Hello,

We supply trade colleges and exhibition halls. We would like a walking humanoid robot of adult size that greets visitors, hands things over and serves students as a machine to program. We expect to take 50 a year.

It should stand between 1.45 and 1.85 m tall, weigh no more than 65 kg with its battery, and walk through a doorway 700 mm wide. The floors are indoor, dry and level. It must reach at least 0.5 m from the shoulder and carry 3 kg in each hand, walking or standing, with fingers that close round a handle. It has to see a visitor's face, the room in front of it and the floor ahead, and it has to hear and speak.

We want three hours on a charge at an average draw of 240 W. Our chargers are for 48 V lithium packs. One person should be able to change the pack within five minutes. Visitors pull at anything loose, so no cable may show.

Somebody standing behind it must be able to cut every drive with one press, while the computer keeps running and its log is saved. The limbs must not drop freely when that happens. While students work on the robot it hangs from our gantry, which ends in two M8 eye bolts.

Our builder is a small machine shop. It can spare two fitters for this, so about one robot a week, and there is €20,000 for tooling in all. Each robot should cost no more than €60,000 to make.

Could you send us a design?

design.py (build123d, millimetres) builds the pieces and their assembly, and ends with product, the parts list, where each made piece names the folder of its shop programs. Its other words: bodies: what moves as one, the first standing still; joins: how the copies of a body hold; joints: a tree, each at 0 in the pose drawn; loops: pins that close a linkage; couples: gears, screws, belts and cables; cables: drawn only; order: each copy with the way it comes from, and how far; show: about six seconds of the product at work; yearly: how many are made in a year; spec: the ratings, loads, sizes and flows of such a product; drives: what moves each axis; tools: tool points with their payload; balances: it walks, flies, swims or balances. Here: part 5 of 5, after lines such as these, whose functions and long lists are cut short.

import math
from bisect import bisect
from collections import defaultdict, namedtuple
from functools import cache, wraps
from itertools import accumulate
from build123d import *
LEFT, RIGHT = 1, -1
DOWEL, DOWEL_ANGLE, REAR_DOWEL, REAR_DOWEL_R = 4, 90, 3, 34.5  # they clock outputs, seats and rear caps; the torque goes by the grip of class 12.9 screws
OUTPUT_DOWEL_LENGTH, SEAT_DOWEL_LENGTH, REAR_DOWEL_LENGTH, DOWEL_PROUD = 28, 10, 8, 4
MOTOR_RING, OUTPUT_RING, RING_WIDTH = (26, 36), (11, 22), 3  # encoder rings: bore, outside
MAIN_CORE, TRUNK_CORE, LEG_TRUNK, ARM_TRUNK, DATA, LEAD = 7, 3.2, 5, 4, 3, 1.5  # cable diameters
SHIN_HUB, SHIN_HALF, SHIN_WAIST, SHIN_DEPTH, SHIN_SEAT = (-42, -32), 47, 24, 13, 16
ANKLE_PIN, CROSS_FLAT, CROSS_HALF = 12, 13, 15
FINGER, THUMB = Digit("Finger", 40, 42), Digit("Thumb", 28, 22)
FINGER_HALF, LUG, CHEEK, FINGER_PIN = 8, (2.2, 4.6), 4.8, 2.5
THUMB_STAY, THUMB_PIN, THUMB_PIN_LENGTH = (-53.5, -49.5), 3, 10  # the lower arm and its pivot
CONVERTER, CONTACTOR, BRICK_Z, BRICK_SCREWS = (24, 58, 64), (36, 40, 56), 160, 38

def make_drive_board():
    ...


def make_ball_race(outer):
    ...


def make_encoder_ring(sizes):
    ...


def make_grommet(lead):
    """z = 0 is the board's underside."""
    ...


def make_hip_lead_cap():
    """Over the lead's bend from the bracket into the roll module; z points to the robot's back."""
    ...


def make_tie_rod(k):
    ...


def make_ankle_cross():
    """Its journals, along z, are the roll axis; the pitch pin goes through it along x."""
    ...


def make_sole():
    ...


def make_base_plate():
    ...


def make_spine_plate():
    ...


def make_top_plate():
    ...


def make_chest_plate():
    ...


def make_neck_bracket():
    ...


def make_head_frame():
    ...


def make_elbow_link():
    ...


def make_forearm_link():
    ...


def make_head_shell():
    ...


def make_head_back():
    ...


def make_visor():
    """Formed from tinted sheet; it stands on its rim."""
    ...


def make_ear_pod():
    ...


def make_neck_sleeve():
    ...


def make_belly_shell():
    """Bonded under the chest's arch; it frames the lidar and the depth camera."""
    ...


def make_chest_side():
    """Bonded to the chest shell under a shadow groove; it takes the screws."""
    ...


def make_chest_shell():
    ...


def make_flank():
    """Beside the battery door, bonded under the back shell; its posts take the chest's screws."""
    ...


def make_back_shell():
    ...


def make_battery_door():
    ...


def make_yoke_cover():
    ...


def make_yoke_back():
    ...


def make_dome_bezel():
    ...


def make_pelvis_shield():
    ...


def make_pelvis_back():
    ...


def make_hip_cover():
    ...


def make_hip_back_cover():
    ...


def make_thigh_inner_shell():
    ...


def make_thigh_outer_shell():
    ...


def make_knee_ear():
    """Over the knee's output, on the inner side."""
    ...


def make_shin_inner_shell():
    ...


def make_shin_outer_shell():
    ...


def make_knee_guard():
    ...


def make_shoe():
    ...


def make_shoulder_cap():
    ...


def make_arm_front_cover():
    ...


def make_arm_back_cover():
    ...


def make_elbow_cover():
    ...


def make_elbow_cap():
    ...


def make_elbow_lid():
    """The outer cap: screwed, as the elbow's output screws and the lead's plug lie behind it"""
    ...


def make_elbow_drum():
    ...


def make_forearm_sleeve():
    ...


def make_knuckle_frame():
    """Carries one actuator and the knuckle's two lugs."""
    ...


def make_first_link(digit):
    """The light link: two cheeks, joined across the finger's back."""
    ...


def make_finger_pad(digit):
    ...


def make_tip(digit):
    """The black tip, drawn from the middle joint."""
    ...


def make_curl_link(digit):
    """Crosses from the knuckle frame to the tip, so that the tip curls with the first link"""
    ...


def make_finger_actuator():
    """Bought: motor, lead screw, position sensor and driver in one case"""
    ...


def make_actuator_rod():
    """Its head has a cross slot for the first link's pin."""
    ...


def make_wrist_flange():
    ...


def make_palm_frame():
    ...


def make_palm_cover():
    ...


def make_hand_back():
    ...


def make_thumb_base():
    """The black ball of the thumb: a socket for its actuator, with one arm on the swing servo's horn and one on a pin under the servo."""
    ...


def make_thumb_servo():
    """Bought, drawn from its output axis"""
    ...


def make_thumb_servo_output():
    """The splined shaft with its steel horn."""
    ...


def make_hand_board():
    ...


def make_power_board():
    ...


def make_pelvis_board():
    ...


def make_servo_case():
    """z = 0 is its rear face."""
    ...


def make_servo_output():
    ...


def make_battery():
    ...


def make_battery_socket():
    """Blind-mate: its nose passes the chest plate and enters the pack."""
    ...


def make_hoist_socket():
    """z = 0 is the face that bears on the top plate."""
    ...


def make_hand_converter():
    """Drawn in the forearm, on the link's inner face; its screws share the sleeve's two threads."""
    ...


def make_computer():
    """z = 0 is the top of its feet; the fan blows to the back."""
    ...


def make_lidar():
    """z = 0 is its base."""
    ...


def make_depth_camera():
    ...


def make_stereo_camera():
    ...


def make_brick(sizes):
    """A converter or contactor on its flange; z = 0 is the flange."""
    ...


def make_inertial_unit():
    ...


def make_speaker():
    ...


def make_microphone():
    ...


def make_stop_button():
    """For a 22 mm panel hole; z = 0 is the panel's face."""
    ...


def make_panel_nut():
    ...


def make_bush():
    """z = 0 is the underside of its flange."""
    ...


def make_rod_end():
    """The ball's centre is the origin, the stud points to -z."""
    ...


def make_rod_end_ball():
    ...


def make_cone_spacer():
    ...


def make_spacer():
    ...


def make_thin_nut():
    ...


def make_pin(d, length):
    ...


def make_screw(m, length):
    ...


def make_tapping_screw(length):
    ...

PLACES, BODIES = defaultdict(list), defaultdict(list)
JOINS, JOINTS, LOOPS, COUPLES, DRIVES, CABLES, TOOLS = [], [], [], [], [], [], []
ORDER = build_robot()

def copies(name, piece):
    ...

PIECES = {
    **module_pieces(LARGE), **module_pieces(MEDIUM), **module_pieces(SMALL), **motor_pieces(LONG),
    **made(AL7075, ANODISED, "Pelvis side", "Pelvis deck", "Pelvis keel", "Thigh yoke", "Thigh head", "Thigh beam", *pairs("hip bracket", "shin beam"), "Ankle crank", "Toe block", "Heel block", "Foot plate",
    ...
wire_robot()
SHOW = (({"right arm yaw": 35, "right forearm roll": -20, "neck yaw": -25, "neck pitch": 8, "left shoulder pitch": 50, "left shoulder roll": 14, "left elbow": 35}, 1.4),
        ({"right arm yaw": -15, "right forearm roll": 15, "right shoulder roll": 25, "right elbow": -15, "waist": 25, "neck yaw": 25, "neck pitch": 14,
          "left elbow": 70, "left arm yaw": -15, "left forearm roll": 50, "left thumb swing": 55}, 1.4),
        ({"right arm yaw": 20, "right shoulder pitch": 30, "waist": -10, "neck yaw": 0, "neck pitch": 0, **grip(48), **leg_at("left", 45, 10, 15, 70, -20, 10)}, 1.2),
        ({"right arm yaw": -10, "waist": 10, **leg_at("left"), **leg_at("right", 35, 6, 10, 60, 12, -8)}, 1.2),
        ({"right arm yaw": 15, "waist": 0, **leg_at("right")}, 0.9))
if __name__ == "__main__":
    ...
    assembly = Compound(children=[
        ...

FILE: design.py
        *copies("Left elbow link", make_elbow_link(LEFT)),  # Left elbow link
        *copies("Right elbow link", make_elbow_link(RIGHT)),  # Right elbow link
        *copies("Forearm link", make_forearm_link()),  # Forearm link
        *copies("Wrist flange", make_wrist_flange()),  # Wrist flange
        *copies("Knuckle frame", make_knuckle_frame()),  # Knuckle frame
        *copies("Base plate", make_base_plate()),  # Base plate
        *copies("Spine plate", make_spine_plate()),  # Spine plate
        *copies("Top plate", make_top_plate()),  # Top plate
        *copies("Chest plate", make_chest_plate()),  # Chest plate
        *copies("Neck bracket", make_neck_bracket()),  # Neck bracket
        *copies("Head frame", make_head_frame()),  # Head frame
        *copies("Left palm frame", make_palm_frame(LEFT)),  # Left palm frame
        *copies("Right palm frame", make_palm_frame(RIGHT)),  # Right palm frame
        *copies("Upper tie rod", make_tie_rod(0)),  # Upper tie rod
        *copies("Lower tie rod", make_tie_rod(1)),  # Lower tie rod
        *copies("Finger curl link", make_curl_link(FINGER)),  # Finger curl link
        *copies("Thumb curl link", make_curl_link(THUMB)),  # Thumb curl link
        *copies("Finger link", make_first_link(FINGER)),  # Finger link
        *copies("Thumb link", make_first_link(THUMB)),  # Thumb link
        *copies("Ankle cross", make_ankle_cross()),  # Ankle cross
        *copies("Head shell", make_head_shell()),  # Head shell
        *copies("Head back", make_head_back()),  # Head back
        *copies("Ear pod", make_ear_pod()),  # Ear pod
        *copies("Neck sleeve", make_neck_sleeve()),  # Neck sleeve
        *copies("Yoke cover", make_yoke_cover()),  # Yoke cover
        *copies("Yoke back", make_yoke_back()),  # Yoke back
        *copies("Chest shell", make_chest_shell()),  # Chest shell
        *copies("Belly shell", make_belly_shell()),  # Belly shell
        *copies("Back shell", make_back_shell()),  # Back shell
        *copies("Battery door", make_battery_door()),  # Battery door
        *copies("Dome bezel", make_dome_bezel()),  # Dome bezel
        *copies("Pelvis shield", make_pelvis_shield()),  # Pelvis shield
        *copies("Pelvis back", make_pelvis_back()),  # Pelvis back
        *copies("Knee ear", make_knee_ear()),  # Knee ear
        *copies("Elbow drum", make_elbow_drum()),  # Elbow drum
        *copies("Elbow cap", make_elbow_cap()),  # Elbow cap
        *copies("Elbow lid", make_elbow_lid()),  # Elbow lid
        *copies("Left chest side", make_chest_side(LEFT)),  # Left chest side
        *copies("Right chest side", make_chest_side(RIGHT)),  # Right chest side
        *copies("Left flank", make_flank(LEFT)),  # Left flank
        *copies("Right flank", make_flank(RIGHT)),  # Right flank
        *copies("Left hip cover", make_hip_cover(LEFT)),  # Left hip cover
        *copies("Right hip cover", make_hip_cover(RIGHT)),  # Right hip cover
        *copies("Left hip back cover", make_hip_back_cover(LEFT)),  # Left hip back cover
        *copies("Right hip back cover", make_hip_back_cover(RIGHT)),  # Right hip back cover
        *copies("Left thigh inner shell", make_thigh_inner_shell(LEFT)),  # Left thigh inner shell
        *copies("Right thigh inner shell", make_thigh_inner_shell(RIGHT)),  # Right thigh inner shell
        *copies("Left thigh outer shell", make_thigh_outer_shell(LEFT)),  # Left thigh outer shell
        *copies("Right thigh outer shell", make_thigh_outer_shell(RIGHT)),  # Right thigh outer shell
        *copies("Left shin inner shell", make_shin_inner_shell(LEFT)),  # Left shin inner shell
        *copies("Right shin inner shell", make_shin_inner_shell(RIGHT)),  # Right shin inner shell
        *copies("Left shin outer shell", make_shin_outer_shell(LEFT)),  # Left shin outer shell
        *copies("Right shin outer shell", make_shin_outer_shell(RIGHT)),  # Right shin outer shell
        *copies("Left shoe", make_shoe(LEFT)),  # Left shoe
        *copies("Right shoe", make_shoe(RIGHT)),  # Right shoe
        *copies("Left shoulder cap", make_shoulder_cap(LEFT)),  # Left shoulder cap
        *copies("Right shoulder cap", make_shoulder_cap(RIGHT)),  # Right shoulder cap
        *copies("Left arm front cover", make_arm_front_cover(LEFT)),  # Left arm front cover
        *copies("Right arm front cover", make_arm_front_cover(RIGHT)),  # Right arm front cover
        *copies("Left arm back cover", make_arm_back_cover(LEFT)),  # Left arm back cover
        *copies("Right arm back cover", make_arm_back_cover(RIGHT)),  # Right arm back cover
        *copies("Left elbow cover", make_elbow_cover(LEFT)),  # Left elbow cover
        *copies("Right elbow cover", make_elbow_cover(RIGHT)),  # Right elbow cover
        *copies("Left forearm sleeve", make_forearm_sleeve(LEFT)),  # Left forearm sleeve
        *copies("Right forearm sleeve", make_forearm_sleeve(RIGHT)),  # Right forearm sleeve
        *copies("Left hand back", make_hand_back(LEFT)),  # Left hand back
        *copies("Right hand back", make_hand_back(RIGHT)),  # Right hand back
        *copies("Left knee guard", make_knee_guard(LEFT)),  # Left knee guard
        *copies("Right knee guard", make_knee_guard(RIGHT)),  # Right knee guard
        *copies("Left palm cover", make_palm_cover(LEFT)),  # Left palm cover
        *copies("Right palm cover", make_palm_cover(RIGHT)),  # Right palm cover
        *copies("Hip lead cap", make_hip_lead_cap()),  # Hip lead cap
        *copies("Thumb base", make_thumb_base()),  # Thumb base
        *copies("Finger tip", make_tip(FINGER)),  # Finger tip
        *copies("Thumb tip", make_tip(THUMB)),  # Thumb tip
        *copies("Visor", make_visor()),  # Visor
        *copies("Sole", make_sole()),  # Sole
        *copies("Finger pad", make_finger_pad(FINGER)),  # Finger pad
        *copies("Thumb pad", make_finger_pad(THUMB)),  # Thumb pad
        *copies("Drive board", make_drive_board()),  # Drive board
        *copies("Power board", make_power_board()),  # Power board
        *copies("Pelvis board", make_pelvis_board()),  # Pelvis board
        *copies("Hand board", make_hand_board()),  # Hand board
        *copies("Rotor bearing outer ring", make_ball_race(outer=True)),  # Rotor bearing outer ring
        *copies("Rotor bearing inner ring", make_ball_race(outer=False)),  # Rotor bearing inner ring
        *copies("Motor encoder ring", make_encoder_ring(MOTOR_RING)),  # Motor encoder ring
        *copies("Output encoder ring", make_encoder_ring(OUTPUT_RING)),  # Output encoder ring
        *copies("Grommet 4", make_grommet(ARM_TRUNK)),  # Grommet 4
        *copies("Grommet 5", make_grommet(LEG_TRUNK)),  # Grommet 5
        *copies("Output dowel", make_pin(DOWEL, OUTPUT_DOWEL_LENGTH)),  # Output dowel
        *copies("Seat dowel", make_pin(DOWEL, SEAT_DOWEL_LENGTH)),  # Seat dowel
        *copies("Rear dowel", make_pin(REAR_DOWEL, REAR_DOWEL_LENGTH)),  # Rear dowel
        *copies("Thumb pin", make_pin(THUMB_PIN, THUMB_PIN_LENGTH)),  # Thumb pin
        *copies("Servo actuator case", make_servo_case()),  # Servo actuator case
        *copies("Servo actuator output", make_servo_output()),  # Servo actuator output
        *copies("Finger actuator case", make_finger_actuator()),  # Finger actuator case
        *copies("Finger actuator rod", make_actuator_rod()),  # Finger actuator rod
        *copies("Thumb servo case", make_thumb_servo()),  # Thumb servo case
        *copies("Thumb servo output", make_thumb_servo_output()),  # Thumb servo output
        *copies("Rod end", make_rod_end()),  # Rod end
        *copies("Rod end ball", make_rod_end_ball()),  # Rod end ball
        *copies("Cone spacer", make_cone_spacer()),  # Cone spacer
        *copies("Hoist socket", make_hoist_socket()),  # Hoist socket
        *copies("Ankle bush", make_bush()),  # Ankle bush
        *copies("Ankle pin", make_pin(ANKLE_PIN, 2 * SHIN_WAIST)),  # Ankle pin
        *copies("Finger pin long", make_pin(FINGER_PIN, 2 * FINGER_HALF)),  # Finger pin long
        *copies("Finger pin short", make_pin(FINGER_PIN, FINGER_HALF)),  # Finger pin short
        *copies("Lock nut M6", make_thin_nut()),  # Lock nut M6
        *copies("Board spacer", make_spacer()),  # Board spacer
        *copies("Battery", make_battery()),  # Battery
        *copies("Battery socket", make_battery_socket()),  # Battery socket
        *copies("Hand converter", make_hand_converter()),  # Hand converter
        *copies("Computer", make_computer()),  # Computer
        *copies("Converter", make_brick(CONVERTER)),  # Converter
        *copies("Contactor", make_brick(CONTACTOR)),  # Contactor
        *copies("Lidar", make_lidar()),  # Lidar
        *copies("Depth camera", make_depth_camera()),  # Depth camera
        *copies("Stereo camera", make_stereo_camera()),  # Stereo camera
        *copies("Inertial unit", make_inertial_unit()),  # Inertial unit
        *copies("Speaker", make_speaker()),  # Speaker
        *copies("Microphone", make_microphone()),  # Microphone
        *copies("Emergency stop button", make_stop_button()),  # Emergency stop button
        *copies("Stop button nut", make_panel_nut()),  # Stop button nut
        *copies("Screw M2.5x6", make_screw(2.5, 6)),  # Screw M2.5x6
        *copies("Screw M4x14", make_screw(4, 14)),  # Screw M4x14
        *copies("Screw M5x12", make_screw(5, 12)),  # Screw M5x12
        *copies("Screw M6x35", make_screw(6, 35)),  # Screw M6x35
        *copies("Screw M4x20", make_screw(4, 20)),  # Screw M4x20
        *copies("Screw M4x12", make_screw(4, 12)),  # Screw M4x12
        *copies("Screw M5x16", make_screw(5, 16)),  # Screw M5x16
        *copies("Screw M4x22", make_screw(4, 22)),  # Screw M4x22
        *copies("Screw M5x35", make_screw(5, 35)),  # Screw M5x35
        *copies("Screw M3x8", make_screw(3, 8)),  # Screw M3x8
        *copies("Screw M3x14", make_screw(3, 14)),  # Screw M3x14
        *copies("Screw M4x30", make_screw(4, 30)),  # Screw M4x30
        *copies("Screw M6x22", make_screw(6, 22)),  # Screw M6x22
        *copies("Screw M6x30", make_screw(6, 30)),  # Screw M6x30
        *copies("Screw M5x14", make_screw(5, 14)),  # Screw M5x14
        *copies("Screw M3x22", make_screw(3, 22)),  # Screw M3x22
        *copies("Screw M3x25", make_screw(3, 25)),  # Screw M3x25
        *copies("Screw M3x12", make_screw(3, 12)),  # Screw M3x12
        *copies("Screw M2x8", make_screw(2, 8)),  # Screw M2x8
        *copies("Screw M2x5", make_screw(2, 5)),  # Screw M2x5
        *copies("Screw M2x16", make_screw(2, 16)),  # Screw M2x16
        *copies("Screw M3x10", make_screw(3, 10)),  # Screw M3x10
        *copies("Screw M3x16", make_screw(3, 16)),  # Screw M3x16
        *copies("Screw M4x10", make_screw(4, 10)),  # Screw M4x10
        *copies("Tapping screw 2.9x9.5", make_tapping_screw(9.5)),  # Tapping screw 2.9x9.5
        *copies("Tapping screw 2.9x13", make_tapping_screw(13)),  # Tapping screw 2.9x13
        *copies("Tapping screw 2.9x25", make_tapping_screw(25)),  # Tapping screw 2.9x25
        *copies("Tapping screw 2.9x16", make_tapping_screw(16)),  # Tapping screw 2.9x16
    ])

product = {
    "name": "Full-size humanoid robot",
    "yearly": 50,
    "pieces": PIECES,
    "bodies": dict(BODIES),
    "joins": JOINS,
    "joints": JOINTS,
    "loops": LOOPS,
    "couples": COUPLES,
    "drives": DRIVES,
    "tools": TOOLS,
    "cables": CABLES,
    "order": ORDER,
    "show": [{"move": move, "seconds": seconds} for move, seconds in SHOW],
    "balances": True,
    "spec": {"grams": 59000,
             "size": [None, None, 1650], "volts": 48, "watts": 240, "run_hours": 3},
}
